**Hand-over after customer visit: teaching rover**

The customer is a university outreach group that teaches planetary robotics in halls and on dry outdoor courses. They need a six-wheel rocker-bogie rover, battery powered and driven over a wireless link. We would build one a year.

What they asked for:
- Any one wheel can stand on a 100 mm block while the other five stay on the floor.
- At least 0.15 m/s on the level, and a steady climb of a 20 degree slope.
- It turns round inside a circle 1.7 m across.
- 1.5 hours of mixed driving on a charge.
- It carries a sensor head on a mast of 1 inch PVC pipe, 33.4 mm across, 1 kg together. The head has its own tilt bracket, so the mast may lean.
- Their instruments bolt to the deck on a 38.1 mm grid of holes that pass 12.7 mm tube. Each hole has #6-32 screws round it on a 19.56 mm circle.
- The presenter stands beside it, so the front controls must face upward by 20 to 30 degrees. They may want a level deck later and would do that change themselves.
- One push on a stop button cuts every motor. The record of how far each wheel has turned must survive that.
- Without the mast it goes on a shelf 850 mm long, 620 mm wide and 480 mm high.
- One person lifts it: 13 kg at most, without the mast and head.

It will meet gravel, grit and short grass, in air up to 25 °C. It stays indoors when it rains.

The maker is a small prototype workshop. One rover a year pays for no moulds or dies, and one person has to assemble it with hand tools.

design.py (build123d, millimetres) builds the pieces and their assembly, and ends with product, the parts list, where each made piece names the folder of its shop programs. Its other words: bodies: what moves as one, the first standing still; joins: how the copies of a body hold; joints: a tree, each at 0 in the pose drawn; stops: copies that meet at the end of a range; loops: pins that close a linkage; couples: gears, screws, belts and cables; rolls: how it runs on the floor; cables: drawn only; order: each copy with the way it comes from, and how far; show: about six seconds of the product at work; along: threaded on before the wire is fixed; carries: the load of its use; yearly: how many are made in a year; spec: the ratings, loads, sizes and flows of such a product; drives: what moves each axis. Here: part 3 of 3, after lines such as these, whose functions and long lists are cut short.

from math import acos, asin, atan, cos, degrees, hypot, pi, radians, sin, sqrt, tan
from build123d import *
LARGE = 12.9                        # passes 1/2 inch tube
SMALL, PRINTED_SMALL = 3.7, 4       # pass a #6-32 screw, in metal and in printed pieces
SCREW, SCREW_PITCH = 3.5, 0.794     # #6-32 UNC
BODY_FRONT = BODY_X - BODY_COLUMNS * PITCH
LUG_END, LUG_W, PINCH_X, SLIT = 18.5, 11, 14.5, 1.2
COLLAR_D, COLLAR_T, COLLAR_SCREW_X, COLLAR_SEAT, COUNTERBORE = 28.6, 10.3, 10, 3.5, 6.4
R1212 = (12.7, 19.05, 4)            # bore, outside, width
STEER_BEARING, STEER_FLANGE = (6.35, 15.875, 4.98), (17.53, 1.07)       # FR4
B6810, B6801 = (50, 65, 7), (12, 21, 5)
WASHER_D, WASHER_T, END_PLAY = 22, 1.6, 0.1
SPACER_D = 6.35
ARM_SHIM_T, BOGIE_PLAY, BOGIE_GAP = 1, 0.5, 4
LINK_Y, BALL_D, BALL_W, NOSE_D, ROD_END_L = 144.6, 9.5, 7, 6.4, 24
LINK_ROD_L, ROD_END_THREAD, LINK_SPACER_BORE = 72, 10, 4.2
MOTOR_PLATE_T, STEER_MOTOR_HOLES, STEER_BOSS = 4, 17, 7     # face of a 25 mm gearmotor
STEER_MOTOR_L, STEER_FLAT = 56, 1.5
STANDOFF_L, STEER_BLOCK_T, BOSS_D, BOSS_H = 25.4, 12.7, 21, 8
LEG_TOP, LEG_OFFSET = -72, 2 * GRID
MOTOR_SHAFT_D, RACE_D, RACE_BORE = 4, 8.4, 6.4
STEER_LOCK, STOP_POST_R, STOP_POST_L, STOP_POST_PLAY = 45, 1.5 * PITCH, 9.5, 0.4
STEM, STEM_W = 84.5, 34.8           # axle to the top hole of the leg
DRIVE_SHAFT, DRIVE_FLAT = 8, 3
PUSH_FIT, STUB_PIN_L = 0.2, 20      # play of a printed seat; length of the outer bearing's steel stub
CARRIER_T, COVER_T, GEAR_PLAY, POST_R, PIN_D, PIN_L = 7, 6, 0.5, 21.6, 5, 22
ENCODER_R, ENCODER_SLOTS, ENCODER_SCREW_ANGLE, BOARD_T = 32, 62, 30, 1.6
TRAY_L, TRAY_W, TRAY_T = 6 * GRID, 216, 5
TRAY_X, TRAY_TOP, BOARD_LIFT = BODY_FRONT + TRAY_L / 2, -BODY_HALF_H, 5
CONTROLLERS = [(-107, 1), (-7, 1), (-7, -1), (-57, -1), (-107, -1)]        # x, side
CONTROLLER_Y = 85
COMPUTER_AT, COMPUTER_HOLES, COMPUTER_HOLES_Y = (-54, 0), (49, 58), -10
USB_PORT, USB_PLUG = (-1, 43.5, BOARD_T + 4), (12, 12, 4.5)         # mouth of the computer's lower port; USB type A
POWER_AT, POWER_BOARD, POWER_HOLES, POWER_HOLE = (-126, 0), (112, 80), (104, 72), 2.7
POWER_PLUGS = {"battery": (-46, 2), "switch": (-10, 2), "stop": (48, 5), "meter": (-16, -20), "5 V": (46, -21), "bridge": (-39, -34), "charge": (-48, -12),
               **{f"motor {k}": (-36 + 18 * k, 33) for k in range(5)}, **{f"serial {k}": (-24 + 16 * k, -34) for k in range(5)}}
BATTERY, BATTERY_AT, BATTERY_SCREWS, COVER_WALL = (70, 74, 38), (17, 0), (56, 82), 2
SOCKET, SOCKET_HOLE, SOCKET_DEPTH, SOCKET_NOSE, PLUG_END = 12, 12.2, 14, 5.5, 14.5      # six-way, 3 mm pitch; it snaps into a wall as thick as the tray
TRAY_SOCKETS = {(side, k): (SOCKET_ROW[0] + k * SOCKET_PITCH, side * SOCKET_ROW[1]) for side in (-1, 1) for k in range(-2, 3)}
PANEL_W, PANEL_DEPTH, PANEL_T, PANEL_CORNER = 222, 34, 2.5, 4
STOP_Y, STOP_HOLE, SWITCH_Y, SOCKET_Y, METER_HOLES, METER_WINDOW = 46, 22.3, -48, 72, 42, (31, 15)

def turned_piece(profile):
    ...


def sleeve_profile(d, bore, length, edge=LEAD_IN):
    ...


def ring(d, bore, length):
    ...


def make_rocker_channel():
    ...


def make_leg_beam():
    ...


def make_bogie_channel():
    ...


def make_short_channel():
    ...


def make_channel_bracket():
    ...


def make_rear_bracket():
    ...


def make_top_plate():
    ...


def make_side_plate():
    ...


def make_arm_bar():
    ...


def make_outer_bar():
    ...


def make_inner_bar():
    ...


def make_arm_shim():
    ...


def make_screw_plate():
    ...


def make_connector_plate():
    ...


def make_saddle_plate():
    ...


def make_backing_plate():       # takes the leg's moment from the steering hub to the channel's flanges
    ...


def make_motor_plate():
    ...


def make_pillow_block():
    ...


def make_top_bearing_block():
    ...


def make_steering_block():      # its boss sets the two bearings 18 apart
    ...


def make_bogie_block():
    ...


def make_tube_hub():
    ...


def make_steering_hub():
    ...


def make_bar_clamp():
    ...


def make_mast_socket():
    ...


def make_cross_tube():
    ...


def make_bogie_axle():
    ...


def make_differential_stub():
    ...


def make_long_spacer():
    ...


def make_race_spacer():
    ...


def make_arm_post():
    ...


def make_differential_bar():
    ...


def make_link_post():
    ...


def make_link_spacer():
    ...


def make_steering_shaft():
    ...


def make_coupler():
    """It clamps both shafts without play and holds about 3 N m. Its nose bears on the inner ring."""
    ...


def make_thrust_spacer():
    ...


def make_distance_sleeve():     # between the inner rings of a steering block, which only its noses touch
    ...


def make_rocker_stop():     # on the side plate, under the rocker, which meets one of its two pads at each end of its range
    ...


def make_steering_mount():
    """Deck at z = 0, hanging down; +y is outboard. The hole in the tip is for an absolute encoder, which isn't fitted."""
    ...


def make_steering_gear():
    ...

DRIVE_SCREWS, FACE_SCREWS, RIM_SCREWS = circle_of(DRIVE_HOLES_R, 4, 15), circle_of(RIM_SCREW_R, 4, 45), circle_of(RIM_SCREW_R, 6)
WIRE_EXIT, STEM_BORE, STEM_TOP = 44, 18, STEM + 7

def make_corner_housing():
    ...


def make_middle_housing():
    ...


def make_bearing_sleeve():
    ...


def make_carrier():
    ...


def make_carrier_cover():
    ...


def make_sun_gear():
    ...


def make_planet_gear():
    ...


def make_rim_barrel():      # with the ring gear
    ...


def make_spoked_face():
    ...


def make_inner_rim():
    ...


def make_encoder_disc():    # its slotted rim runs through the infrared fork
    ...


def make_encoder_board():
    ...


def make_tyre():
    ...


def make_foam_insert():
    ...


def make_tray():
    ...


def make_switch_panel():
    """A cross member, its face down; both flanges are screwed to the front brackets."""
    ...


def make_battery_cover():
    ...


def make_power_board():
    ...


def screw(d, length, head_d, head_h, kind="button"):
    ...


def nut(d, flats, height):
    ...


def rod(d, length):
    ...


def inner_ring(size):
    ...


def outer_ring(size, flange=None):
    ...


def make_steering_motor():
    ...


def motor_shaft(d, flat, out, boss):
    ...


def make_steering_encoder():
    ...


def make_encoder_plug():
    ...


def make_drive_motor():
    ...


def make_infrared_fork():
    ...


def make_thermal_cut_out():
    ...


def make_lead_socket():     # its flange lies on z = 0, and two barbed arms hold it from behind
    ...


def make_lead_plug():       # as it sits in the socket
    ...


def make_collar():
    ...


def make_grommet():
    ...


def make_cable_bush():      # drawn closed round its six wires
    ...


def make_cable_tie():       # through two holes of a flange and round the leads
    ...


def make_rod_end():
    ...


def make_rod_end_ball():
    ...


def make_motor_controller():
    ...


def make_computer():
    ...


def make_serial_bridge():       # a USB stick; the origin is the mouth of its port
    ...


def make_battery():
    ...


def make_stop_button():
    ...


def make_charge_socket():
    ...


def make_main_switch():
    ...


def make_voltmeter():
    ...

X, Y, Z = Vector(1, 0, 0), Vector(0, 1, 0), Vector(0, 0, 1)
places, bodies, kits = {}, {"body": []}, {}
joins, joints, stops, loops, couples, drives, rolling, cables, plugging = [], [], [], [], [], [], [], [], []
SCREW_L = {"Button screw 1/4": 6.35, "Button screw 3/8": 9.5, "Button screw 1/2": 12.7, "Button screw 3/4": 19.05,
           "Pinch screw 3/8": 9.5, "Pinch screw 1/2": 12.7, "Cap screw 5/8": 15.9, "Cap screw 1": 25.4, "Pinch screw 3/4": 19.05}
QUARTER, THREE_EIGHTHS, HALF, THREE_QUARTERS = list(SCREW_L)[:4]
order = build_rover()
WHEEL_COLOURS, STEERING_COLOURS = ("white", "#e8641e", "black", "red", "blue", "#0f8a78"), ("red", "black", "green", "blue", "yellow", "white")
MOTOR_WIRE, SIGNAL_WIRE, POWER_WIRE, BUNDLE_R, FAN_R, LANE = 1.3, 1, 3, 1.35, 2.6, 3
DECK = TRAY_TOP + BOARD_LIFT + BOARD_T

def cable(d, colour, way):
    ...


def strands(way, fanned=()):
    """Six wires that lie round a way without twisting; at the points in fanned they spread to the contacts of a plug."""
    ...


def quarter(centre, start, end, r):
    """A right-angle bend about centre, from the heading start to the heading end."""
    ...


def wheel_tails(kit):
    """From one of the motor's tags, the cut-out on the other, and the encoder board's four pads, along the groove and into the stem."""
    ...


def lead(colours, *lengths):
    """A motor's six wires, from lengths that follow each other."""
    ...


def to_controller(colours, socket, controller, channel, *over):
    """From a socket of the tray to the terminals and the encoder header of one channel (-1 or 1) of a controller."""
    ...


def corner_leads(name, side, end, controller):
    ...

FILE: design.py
def middle_lead(name, side):
    """It hangs from the stem to the tray in a loop, which gives the bogie and the rocker their travel."""
    wheel = kits[f"{name} middle wheel"]
    lower = strands(wheel.run(*quarter((0, WIRE_EXIT - 7, -LEG_OFFSET - 7), Y, -Z, 7), ((0, WIRE_EXIT, -LEG_OFFSET - STEM_W / 2 - 2), -Z)))
    plug = Vector(*TRAY_SOCKETS[side, 0], TRAY_TOP - TRAY_T - PLUG_END)
    upper = strands(kits["body"].run((plug - Z * 8, Z), (plug, Z)), [-1])
    loops = []
    for droop in (0, 0.08, 0.92, 1, 0.55, 0.85):
        hanging = [((-72, 110, 145 - 55 * droop), (1, -0.1, 0.7 - 1.1 * droop)), ((-10, 102, 188 - 108 * droop), (1, -0.1, 0.1)),
                   ((48 - 18 * droop, 84, 140 - 40 * droop), (0, -1.2 * droop - 0.3, 1.6 * droop - 1)), ((-25, 58, 135 + 15 * droop), (-0.7, -0.1, 1))]
        flip = lambda v: Vector(v[0], side * v[1], v[2])
        loops.append([(wheel.body if k == 0 else "body", flip(at), flip(heading).normalized()) for k, (at, heading) in enumerate(hanging)])
    lead(WHEEL_COLOURS, wheel_tails(wheel), lower, loops, upper)
    over = [((-17, 50, -24), (-1, -0.3, 0.2)), ((-27, 30, -22), -Y), ((-27, -40, -22), -Y)]        # round the battery
    to_controller(WHEEL_COLOURS, (side, 0), 2, side, *over * (side > 0))


def body_wiring():
    body = kits["body"]

    def jumper(d, colours, plug, end, heading, height, pitch=4, across=Y):
        """From a plug of the power board, over the boards, to end. Those to the panel rise behind its flange."""
        u, v = POWER_PLUGS[plug]
        for k, colour in enumerate(colours):
            shift = k - (len(colours) - 1) / 2
            start, stop = Vector(POWER_AT[0] + v, pitch * shift - u, DECK), Vector(end) + across * 5 * shift
            top, along = (start + stop - Vector(heading) * 16) / 2, Vector(stop.X - start.X, stop.Y - start.Y, 0)
            middle = ((BODY_FRONT + PANEL_DEPTH + 18, top.Y, height), along.Y * Y + 40 * Z) if heading == -X else ((top.X, top.Y, height), along)
            cable(d, colour, body.run((start, Z), (start + Z * 8, Z), middle, (stop, heading)))

    pair = ("red", "black")
    jumper(POWER_WIRE, pair, "battery", (BATTERY_AT[0] - BATTERY[0] / 2, 0, TRAY_TOP + 24), X, -18, 7.2)
    jumper(POWER_WIRE, ("red", "red"), "switch", (BODY_FRONT + PANEL_T + 20, SWITCH_Y, 0), -X, -16, 7.2)
    jumper(SIGNAL_WIRE, ("red", "red"), "stop", (BODY_FRONT + 36, STOP_Y, 0), -X, -12, 2)
    jumper(SIGNAL_WIRE, pair, "meter", (BODY_FRONT + PANEL_T + BOARD_T, 0, 0), -X, -20, 1.5)
    jumper(MOTOR_WIRE, pair, "charge", (BODY_FRONT + 16, SOCKET_Y, 0), -X, -20, 2.5, across=Y * 0.6)
    jumper(MOTOR_WIRE, pair, "5 V", (COMPUTER_AT[0] - 24.5, -31, DECK + 8.5), -Z, -27, 3)
    jumper(2, ["grey"], "bridge", Vector(*COMPUTER_AT, DECK - BOARD_T) + USB_PORT + (0, 32, 9), -Z, -26)
    for k, (x, s) in enumerate(CONTROLLERS):
        jumper(1.8, pair, f"motor {k}", (x, s * (CONTROLLER_Y - 16), DECK + 10), -Z, -16 + 2 * k % 6, across=X)
        jumper(2.4, ["grey"], f"serial {k}", (x, s * (CONTROLLER_Y + 16), DECK + 8), -Z, -27 + 2 * (k % 2))


for side_name, side_sign, corner_controllers in (("left", -1, (4, 3)), ("right", 1, (0, 1))):
    for corner_end, corner_controller in zip(("front", "rear"), corner_controllers):
        corner_leads(side_name, side_sign, corner_end, corner_controller)
    middle_lead(side_name, side_sign)
body_wiring()

if __name__ == "__main__":
    def copies(name, shape):
        return [place * shape for place in places[name]]

    def inch_screw(name, head_d=6.65, head_h=1.85, kind="button"):
        return copies(name, screw(SCREW, SCREW_L[name], head_d, head_h, kind))

    assembly = Compound(children=[
        *copies("Top plate", make_top_plate()),  # Top plate
        *copies("Side plate", make_side_plate()),  # Side plate
        *copies("Channel bracket", make_channel_bracket()),  # Channel bracket
        *copies("Rear bracket", make_rear_bracket()),  # Rear bracket
        *copies("Rocker channel", make_rocker_channel()),  # Rocker channel
        *copies("Bogie channel", make_bogie_channel()),  # Bogie channel
        *copies("Short channel", make_short_channel()),  # Short channel
        *copies("Leg beam", make_leg_beam()),  # Leg beam
        *copies("Arm bar", make_arm_bar()),  # Arm bar
        *copies("Arm shim", make_arm_shim()),  # Arm shim
        *copies("Arm post", make_arm_post()),  # Arm post
        *copies("Outer bar", make_outer_bar()),  # Outer bar
        *copies("Inner bar", make_inner_bar()),  # Inner bar
        *copies("Long spacer", make_long_spacer()),  # Long spacer
        *copies("Race spacer", make_race_spacer()),  # Race spacer
        *copies("Screw plate", make_screw_plate()),  # Screw plate
        *copies("Connector plate", make_connector_plate()),  # Connector plate
        *copies("Pillow block", make_pillow_block()),  # Pillow block
        *copies("Top bearing block", make_top_bearing_block()),  # Top bearing block
        *copies("Bogie block", make_bogie_block()),  # Bogie block
        *copies("Tube hub", make_tube_hub()),  # Tube hub
        *copies("Cross tube", make_cross_tube()),  # Cross tube
        *copies("Bogie axle", make_bogie_axle()),  # Bogie axle
        *copies("Mast socket", make_mast_socket()),  # Mast socket
        *copies("Differential stub", make_differential_stub()),  # Differential stub
        *copies("Saddle plate", make_saddle_plate()),  # Saddle plate
        *copies("Bar clamp", make_bar_clamp()),  # Bar clamp
        *copies("Differential bar", make_differential_bar()),  # Differential bar
        *copies("Link post", make_link_post()),  # Link post
        *copies("Link spacer", make_link_spacer()),  # Link spacer
        *copies("Motor plate", make_motor_plate()),  # Motor plate
        *copies("Backing plate", make_backing_plate()),  # Backing plate
        *copies("Coupler", make_coupler()),  # Coupler
        *copies("Steering shaft", make_steering_shaft()),  # Steering shaft
        *copies("Steering block", make_steering_block()),  # Steering block
        *copies("Thrust spacer", make_thrust_spacer()),  # Thrust spacer
        *copies("Distance sleeve", make_distance_sleeve()),  # Distance sleeve
        *copies("Steering hub", make_steering_hub()),  # Steering hub
        *copies("Rocker stop", make_rocker_stop()),  # Rocker stop
        *copies("Steering mount", make_steering_mount()),  # Steering mount
        *copies("Steering gear", make_steering_gear()),  # Steering gear
        *copies("Corner housing", make_corner_housing()),  # Corner housing
        *copies("Middle housing", make_middle_housing()),  # Middle housing
        *copies("Bearing sleeve", make_bearing_sleeve()),  # Bearing sleeve
        *copies("Carrier", make_carrier()),  # Carrier
        *copies("Carrier cover", make_carrier_cover()),  # Carrier cover
        *copies("Sun gear", make_sun_gear()),  # Sun gear
        *copies("Planet gear", make_planet_gear()),  # Planet gear
        *copies("Rim barrel", make_rim_barrel()),  # Rim barrel
        *copies("Spoked face", make_spoked_face()),  # Spoked face
        *copies("Inner rim", make_inner_rim()),  # Inner rim
        *copies("Encoder disc", make_encoder_disc()),  # Encoder disc
        *copies("Encoder board", make_encoder_board()),  # Encoder board
        *copies("Tray", make_tray()),  # Tray
        *copies("Switch panel", make_switch_panel()),  # Switch panel
        *copies("Battery cover", make_battery_cover()),  # Battery cover
        *copies("Power board", make_power_board()),  # Power board
        *copies("Tyre", make_tyre()),  # Tyre
        *copies("Foam insert", make_foam_insert()),  # Foam insert
        *copies("Drive motor", make_drive_motor()),  # Drive motor
        *copies("Drive motor shaft", motor_shaft(DRIVE_SHAFT, DRIVE_FLAT, 20, 2.2)),  # Drive motor shaft
        *copies("Infrared fork", make_infrared_fork()),  # Infrared fork
        *copies("Thermal cut-out", make_thermal_cut_out()),  # Thermal cut-out
        *copies("Steering motor", make_steering_motor()),  # Steering motor
        *copies("Steering motor shaft", motor_shaft(MOTOR_SHAFT_D, STEER_FLAT, 12.5, 4)),  # Steering motor shaft
        *copies("Steering encoder", make_steering_encoder()),  # Steering encoder
        *copies("Encoder plug", make_encoder_plug()),  # Encoder plug
        *copies("Magnet hub", ring(10, 2, 7.5)),  # Magnet hub
        *copies("Encoder magnet", ring(14, 10.05, 6.5)),  # Encoder magnet
        *copies("Pivot bearing inner ring", inner_ring(R1212)),  # Pivot bearing inner ring
        *copies("Pivot bearing outer ring", outer_ring(R1212)),  # Pivot bearing outer ring
        *copies("Steering bearing inner ring", inner_ring(STEER_BEARING)),  # Steering bearing inner ring
        *copies("Steering bearing outer ring", outer_ring(STEER_BEARING, STEER_FLANGE)),  # Steering bearing outer ring
        *copies("Inner wheel bearing inner ring", inner_ring(B6810)),  # Inner wheel bearing inner ring
        *copies("Inner wheel bearing outer ring", outer_ring(B6810)),  # Inner wheel bearing outer ring
        *copies("Outer wheel bearing inner ring", inner_ring(B6801)),  # Outer wheel bearing inner ring
        *copies("Outer wheel bearing outer ring", outer_ring(B6801)),  # Outer wheel bearing outer ring
        *copies("Rod end", make_rod_end()),  # Rod end
        *copies("Rod end ball", make_rod_end_ball()),  # Rod end ball
        *copies("Link rod", rod(4, LINK_ROD_L)),  # Link rod
        *copies("Lock nut", nut(4, 7, 3.2)),  # Lock nut
        *copies("Thrust washer", ring(WASHER_D, LARGE, WASHER_T)),  # Thrust washer
        *copies("Collar", make_collar()),  # Collar
        *copies("Short spacer", ring(SPACER_D, SMALL, BOGIE_GAP)),  # Short spacer
        *copies("Lead socket", make_lead_socket()),  # Lead socket
        *copies("Lead plug", make_lead_plug()),  # Lead plug
        *copies("Grommet", make_grommet()),  # Grommet
        *copies("Cable bush", make_cable_bush()),  # Cable bush
        *copies("Cable tie", make_cable_tie()),  # Cable tie
        *copies("Standoff", ring(SPACER_D, SCREW, STANDOFF_L)),  # Standoff
        *copies("Stop post", ring(SPACER_D, SCREW, STOP_POST_L)),  # Stop post
        *copies("Planet pin", turned_piece(sleeve_profile(PIN_D, 0, PIN_L, 0.5))),  # Planet pin
        *copies("Stub pin", turned_piece(sleeve_profile(B6801[0], 0, STUB_PIN_L, 1.2))),  # Stub pin
        *copies("Motor controller", make_motor_controller()),  # Motor controller
        *copies("Computer", make_computer()),  # Computer
        *copies("Serial bridge", make_serial_bridge()),  # Serial bridge
        *copies("Battery", make_battery()),  # Battery
        *copies("Stop button", make_stop_button()),  # Stop button
        *copies("Stop button nut", nut(22, 25, 3)),  # Stop button nut
        *copies("Main switch", make_main_switch()),  # Main switch
        *copies("Main switch nut", nut(12, 14, 2.5)),  # Main switch nut
        *copies("Charge socket", make_charge_socket()),  # Charge socket
        *copies("Charge socket nut", nut(8, 10, 2)),  # Charge socket nut
        *copies("Voltmeter", make_voltmeter()),  # Voltmeter
        *copies("Board spacer", ring(5, 2.7, BOARD_LIFT)),  # Board spacer
        *inch_screw(QUARTER),  # Button screw 1/4
        *inch_screw(THREE_EIGHTHS),  # Button screw 3/8
        *inch_screw(HALF),  # Button screw 1/2
        *inch_screw(THREE_QUARTERS),  # Button screw 3/4
        *inch_screw("Pinch screw 3/8", 5.7, 3.5, "socket"),  # Pinch screw 3/8
        *inch_screw("Pinch screw 1/2", 5.7, 3.5, "socket"),  # Pinch screw 1/2
        *inch_screw("Pinch screw 3/4", 5.7, 3.5, "socket"),  # Pinch screw 3/4
        *inch_screw("Cap screw 5/8", 5.7, 3.5, "socket"),  # Cap screw 5/8
        *inch_screw("Cap screw 1", 5.7, 3.5, "socket"),  # Cap screw 1

        *copies("Steering motor screw", screw(3, 8, 6.72, 1.86, "countersunk")),  # Steering motor screw
        *copies("Drive motor screw", screw(3, 8, 5.7, 1.65)),  # Drive motor screw
        *copies("Post screw", screw(4, 20, 7.6, 2.2)),  # Post screw
        *copies("Bar screw", screw(4, 16, 7.6, 2.2)),  # Bar screw
        *copies("Board screw", screw(2.5, 12, 4.7, 1.4)),  # Board screw
        *copies("Meter screw", screw(2.5, 4, 4.7, 1.4)),  # Meter screw
        *copies("Mount screw", screw(2.5, 8, 4.7, 1.4)),  # Mount screw
        *copies("Stem screw", screw(3.5, 9.5, 6.6, 2.9, "tapping")),  # Stem screw
        *copies("Cover screw", screw(3.5, 16, 6.6, 2.9, "tapping")),  # Cover screw
        *copies("Stop screw", screw(3.5, 19, 6.6, 2.9, "tapping")),  # Stop screw
        *copies("Carrier screw", screw(3.5, 38, 6.6, 2.9, "tapping")),  # Carrier screw
        *copies("Rim screw", screw(2.9, 9.5, 5.5, 2.4, "tapping")),  # Rim screw
        *copies("Encoder screw", screw(2.2, 6.5, 4.2, 1.8, "tapping")),  # Encoder screw
    ])


def made(material, finish, *names):
    return {name: {"folder": name.lower().replace(" ", "_"), "material": material, "finish": finish} for name in names}


def thread(male, d, pitch, start, end):
    return {"male": male, "d": d, "pitch": pitch, "from": list(start), "to": list(end)}


def unit(bought, finish, grams, *threads, **more):
    return {"bought": bought, "finish": finish, "grams": grams, **({"threads": list(threads)} if threads else {}), **more}


def bearing_unit(name, bought, grams):
    return {f"{name} {part} ring": unit(bought, "steel", round(share * grams, 1), material="bearing steel 100Cr6") for part, share in (("inner", 0.35), ("outer", 0.65))}


def inch_screw_unit(name):
    kind, finish = ("button head", "zinc steel") if "Button" in name else ("socket head cap", "blackened steel" if "Cap" in name else "zinc steel")
    return unit(f"{kind} screw #6-32 x {name.split()[-1]} inch, with locking patch", finish, round(0.35 + 0.06 * SCREW_L[name], 1),
                thread(True, SCREW, SCREW_PITCH, (0, 0, 0), (0, 0, -SCREW_L[name])), material="bolt steel 23MnB4")


BLUE = "#0d3cb0 plastic"
DRIVE_MOTOR = "DC gear motor 36 mm 12 V 0.65 A, 555 frame, planetary 71:1, 95 rpm, 0.4 N m, with suppression capacitor"
STEERING_MOTOR = "DC gear motor 25 mm 12 V 0.35 A, spur 172:1, 20 rpm, 0.4 N m, with suppression capacitor"
TYRE = "monster truck tyre 160 x 90 with foam insert"
ROD_END = "ball rod end M4, female"

product = {
    "name": "Six-wheel rocker-bogie",
    "yearly": 1,
    "pieces": {
        **made("aluminium 6063-T6", "aluminium", "Channel bracket", "Rear bracket", "Rocker channel", "Bogie channel", "Short channel", "Leg beam"),
        **made("aluminium 5052-H32", "aluminium", "Top plate", "Side plate", "Arm shim", "Switch panel"),
        **made("aluminium 6061-T6", "aluminium", "Arm bar", "Outer bar", "Inner bar", "Screw plate", "Connector plate", "Saddle plate", "Motor plate", "Backing plate",
               "Arm post", "Long spacer", "Race spacer", "Pillow block", "Top bearing block", "Bogie block", "Steering block", "Tube hub", "Steering hub",
               "Cross tube", "Bogie axle", "Mast socket", "Differential stub", "Bar clamp", "Differential bar", "Link post", "Link spacer", "Coupler", "Thrust spacer",
               "Distance sleeve"),
        **made("stainless steel 420", "stainless steel", "Steering shaft"),
        **made("PETG", BLUE, "Steering mount", "Corner housing", "Middle housing", "Bearing sleeve", "Carrier", "Carrier cover", "Sun gear", "Planet gear",
               "Rim barrel", "Spoked face", "Inner rim"),
        **made("PETG", "black plastic", "Steering gear", "Encoder disc", "Battery cover", "Rocker stop"),
        **made("acetal (POM)", "#9a9a8e plastic", "Tray"),
        **made("FR4", "#12703a plastic", "Encoder board", "Power board"),
        "Tyre": unit(TYRE, "#2b2b2b rubber", 165, material="rubber NR"),
        "Foam insert": unit(TYRE, "grey foam", 45, material="foam"),
        "Drive motor": unit(DRIVE_MOTOR, "steel", 350, *(thread(False, 3, 0.5, (x, -y, 0), (x, -y, 6)) for x, y in DRIVE_SCREWS)),
        "Drive motor shaft": unit(DRIVE_MOTOR, "steel", 10),
        "Infrared fork": unit("two-channel transmissive optical encoder sensor TCUT1600", "black plastic", 0.1),
        "Thermal cut-out": unit("bimetal thermal cut-out 65 C, normally closed, self-resetting, 24 V 5 A", "white plastic", 1.5),
        "Steering motor": unit(STEERING_MOTOR, "zinc steel", 92, *(thread(False, 3, 0.5, (s * STEER_MOTOR_HOLES / 2, 0, 0), (s * STEER_MOTOR_HOLES / 2, 0, 6)) for s in (-1, 1))),
        "Steering motor shaft": unit(STEERING_MOTOR, "steel", 1.8),
        "Steering encoder": unit("two-channel Hall encoder board 5 V, for 25 mm gearmotors", "#14905a plastic", 3),
        "Encoder plug": unit("keyed six-way plug and socket, 1.5 mm pitch", "white plastic", 0.5),
        "Magnet hub": unit("hub of the encoder's magnet", "brass", 4.8, material="brass C360"),
        "Encoder magnet": unit("12-pole encoder ring magnet 14 x 6.5", "black plastic", 2),
        **bearing_unit("Pivot bearing", "ball bearing R1212-ZZ, 12.7 x 19.05 x 4", 3.2),
        **bearing_unit("Steering bearing", "flanged ball bearing FR4-ZZ, 6.35 x 15.875 x 4.98", 4.8),
        **bearing_unit("Inner wheel bearing", "ball bearing 6810-2RS, 50 x 65 x 7", 52),
        **{f"Outer wheel bearing {part} ring": {"bought": "BEARING 6801"} for part in ("inner", "outer")},
        "Rod end": unit(ROD_END, "steel", 7, thread(False, 4, 0.7, (ROD_END_L, 0, 0), (ROD_END_L - ROD_END_THREAD, 0, 0))),
        "Rod end ball": unit(ROD_END, "steel", 2),
        "Link rod": {"bought": f"ROD M4x{LINK_ROD_L}"},
        "Lock nut": {"bought": "ISO4032 M4"},
        "Thrust washer": unit("nylon washer 1/2 inch, 12.9 x 22 x 1.6", "white plastic", 0.5, material="PA6"),
        "Collar": unit("one-piece aluminium clamp collar, 1/2 inch bore, 28.6 x 10.3", "aluminium", 13,
                       thread(False, SCREW, SCREW_PITCH, (COLLAR_SCREW_X, SLIT / 2, COLLAR_T / 2), (COLLAR_SCREW_X, 10, COLLAR_T / 2)), material="aluminium 6061-T6"),
        "Short spacer": unit("round aluminium spacer for a #6 screw, 1/4 x 5/32 inch", "aluminium", 0.2, material="aluminium 6061-T6"),
        "Lead socket": unit("keyed six-way snap-in panel socket, 3 mm pitch, 5 A", "black plastic", 2, material="PA6"),
        "Lead plug": unit("keyed six-way latching plug, 3 mm pitch, 5 A", "white plastic", 1.2, material="PA6"),
        "Grommet": unit("cable grommet for a 1/2 inch hole in 1.6 mm sheet", "black rubber", 0.4, material="rubber EPDM"),
        "Cable bush": unit("split strain relief bush for a 10 mm hole and a 4 mm lead", "black rubber", 0.8, material="rubber EPDM"),
        "Cable tie": unit("cable tie 2.5 x 100", "white plastic", 0.2, material="PA6"),
        "Standoff": unit("round aluminium standoff #6-32 x 1 inch", "aluminium", 1.6, thread(False, SCREW, SCREW_PITCH, (0, 0, 0), (0, 0, STANDOFF_L)), material="aluminium 6061-T6"),
        "Stop post": unit("round aluminium standoff #6-32 x 3/8 inch", "aluminium", 0.6, thread(False, SCREW, SCREW_PITCH, (0, 0, 0), (0, 0, STOP_POST_L)), material="aluminium 6061-T6"),
        "Stub pin": {"bought": "ISO2338 12x20"},        # in h8, so that the bearing slides off
        "Planet pin": {"bought": "ISO2338 5x22"},
        "Motor controller": unit("two-channel brushed motor controller 6 to 34 V, 2 x 7 A, with current limits, separate logic supply, encoder inputs and serial port", "#1c1c1c plastic", 22),
        "Computer": unit("single-board computer 85 x 56 with wireless network, 5 V 4 W", "#12703a plastic", 45),
        "Serial bridge": unit("USB to serial bridge stick 5 V", "#a01818 plastic", 5),
        "Battery": unit("lithium-ion battery 4S2P 14.8 V 5.2 Ah with 20 A protection board and thermistor", "#2a62b8 plastic", 400),
        "Stop button": unit("latching emergency stop button 22 mm, normally closed, 24 V 3 A", "red plastic", 45, thread(True, 22, 1, (0, 0, 0), (0, 0, -16))),
        "Stop button nut": unit("panel nut M22 x 1", "steel", 4, thread(False, 22, 1, (0, 0, 0), (0, 0, 3))),
        "Main switch": unit("toggle switch 24 V 20 A", "steel", 22, thread(True, 12, 0.75, (0, 0, 11), (0, 0, 0))),
        "Main switch nut": unit("panel nut M12 x 0.75", "steel", 1.5, thread(False, 12, 0.75, (0, 0, 0), (0, 0, 2.5))),
        "Charge socket": unit("insulated DC panel socket 5.5 x 2.1, 24 V 3 A", "black plastic", 1.5, thread(True, 8, 0.75, (0, 0, 0), (0, 0, -10))),
        "Charge socket nut": unit("panel nut M8 x 0.75", "steel", 0.6, thread(False, 8, 0.75, (0, 0, 0), (0, 0, 2))),
        "Voltmeter": unit("two-wire panel voltmeter 4 to 30 V", "black plastic", 8),
        "Board spacer": unit("nylon spacer 2.7 x 5 x 5", "white plastic", 0.1, material="PA6"),
        **{name: inch_screw_unit(name) for name in SCREW_L},
        # The metric screws that go into metal are set with thread lock, which isn't listed
        **{name: {"bought": size} for name, size in {
            "Steering motor screw": "ISO10642 M3x8", "Drive motor screw": "ISO7380 M3x8", "Post screw": "ISO7380 M4x20",
            "Bar screw": "ISO7380 M4x16", "Board screw": "ISO7380 M2.5x12", "Meter screw": "ISO7380 M2.5x4", "Mount screw": "ISO7380 M2.5x8", "Stem screw": "TAPPING 3.5x9.5",
            "Cover screw": "TAPPING 3.5x16", "Stop screw": "TAPPING 3.5x19", "Carrier screw": "TAPPING 3.5x38", "Rim screw": "TAPPING 2.9x9.5",
            "Encoder screw": "TAPPING 2.2x6.5"}.items()},
    },
    "bodies": bodies,
    "joins": joins,
    "joints": joints,
    "stops": stops,
    "loops": loops,
    "couples": couples,
    "drives": drives,
    "rolls": {"along": [-1, 0, 0], "wheels": rolling},
    # Rails: 14.8 V, 20 A from the battery through the fuse and the main switch. Ahead of the stop: the voltmeter on a 0.2 A fuse; 14.8 V on a 2 A fuse to the logic of
    # the five controllers, which feed the encoders with 5 V, so that the counts outlast a stop; and 5 V, 2 A from the converter to the computer, and by USB to the bridge.
    # The stop button breaks the coil of a 30 A relay, which cuts all ten motors; behind it each controller has a 5 A fuse (2 x 7 A, duty limited to 12 V).
    # Controllers 1 and 2 (right front, right rear), 5 and 4 (left front, left rear) drive that corner's wheel on one channel and its steering on the other; controller 3
    # drives both middle wheels. The channels limit a wheel to 1.2 A and a steering motor to 0.65 A, the peak torques: 2.4 A a controller at most, 9.8 A in all (rated: 5.3 A).
    # Each motor has a lead of six wires, plugged into the tray from below: two of 0.35 mm2 to the channel's terminals, and the encoder's 5 V, A, B and ground to its
    # header. The bridge's serial pair reaches all controllers through the power board, in one cord with their logic supply. There are no brakes or fans.
    # A 16.8 V, 2 A charger reaches the battery from the panel's socket through a 3 A fuse and a diode.
    # The two-way plugs of the power board are each of another series, so no lead fits a neighbour's: stop PH, voltmeter ZH, charger XH, 5 V Micro-Fit, controllers VH.
    # The wires' plugs at the boards aren't drawn, and each lead is threaded before its contacts are pushed into its plug
    "cables": cables,
    "order": order,
    "carries": [{"on": ["Top plate-1"], "newtons": 10}],
    "show": [
        {"move": {"roll": 300}, "seconds": 1.5},
        {"move": {"left front steering": 45, "right front steering": 26, "left rear steering": -44, "right rear steering": -25}, "seconds": 1},
        {"move": {"left front steering": 0, "right front steering": 0, "left rear steering": 0, "right rear steering": 0}, "seconds": 0.8},
        {"move": {"left rocker": 10, "left bogie": 20, "right bogie": 10}, "seconds": 1},
        {"move": {"left rocker": -10, "left bogie": 10, "right bogie": 20}, "seconds": 1},
        {"move": {"left rocker": 0, "left bogie": 0, "right bogie": 0}, "seconds": 0.7},
        {"move": {"roll": 0}, "seconds": 1.5},
    ],
    "spec": {"grams": 11000, "volts": 14.8, "watts": 45, "run_hours": 1.5},
}
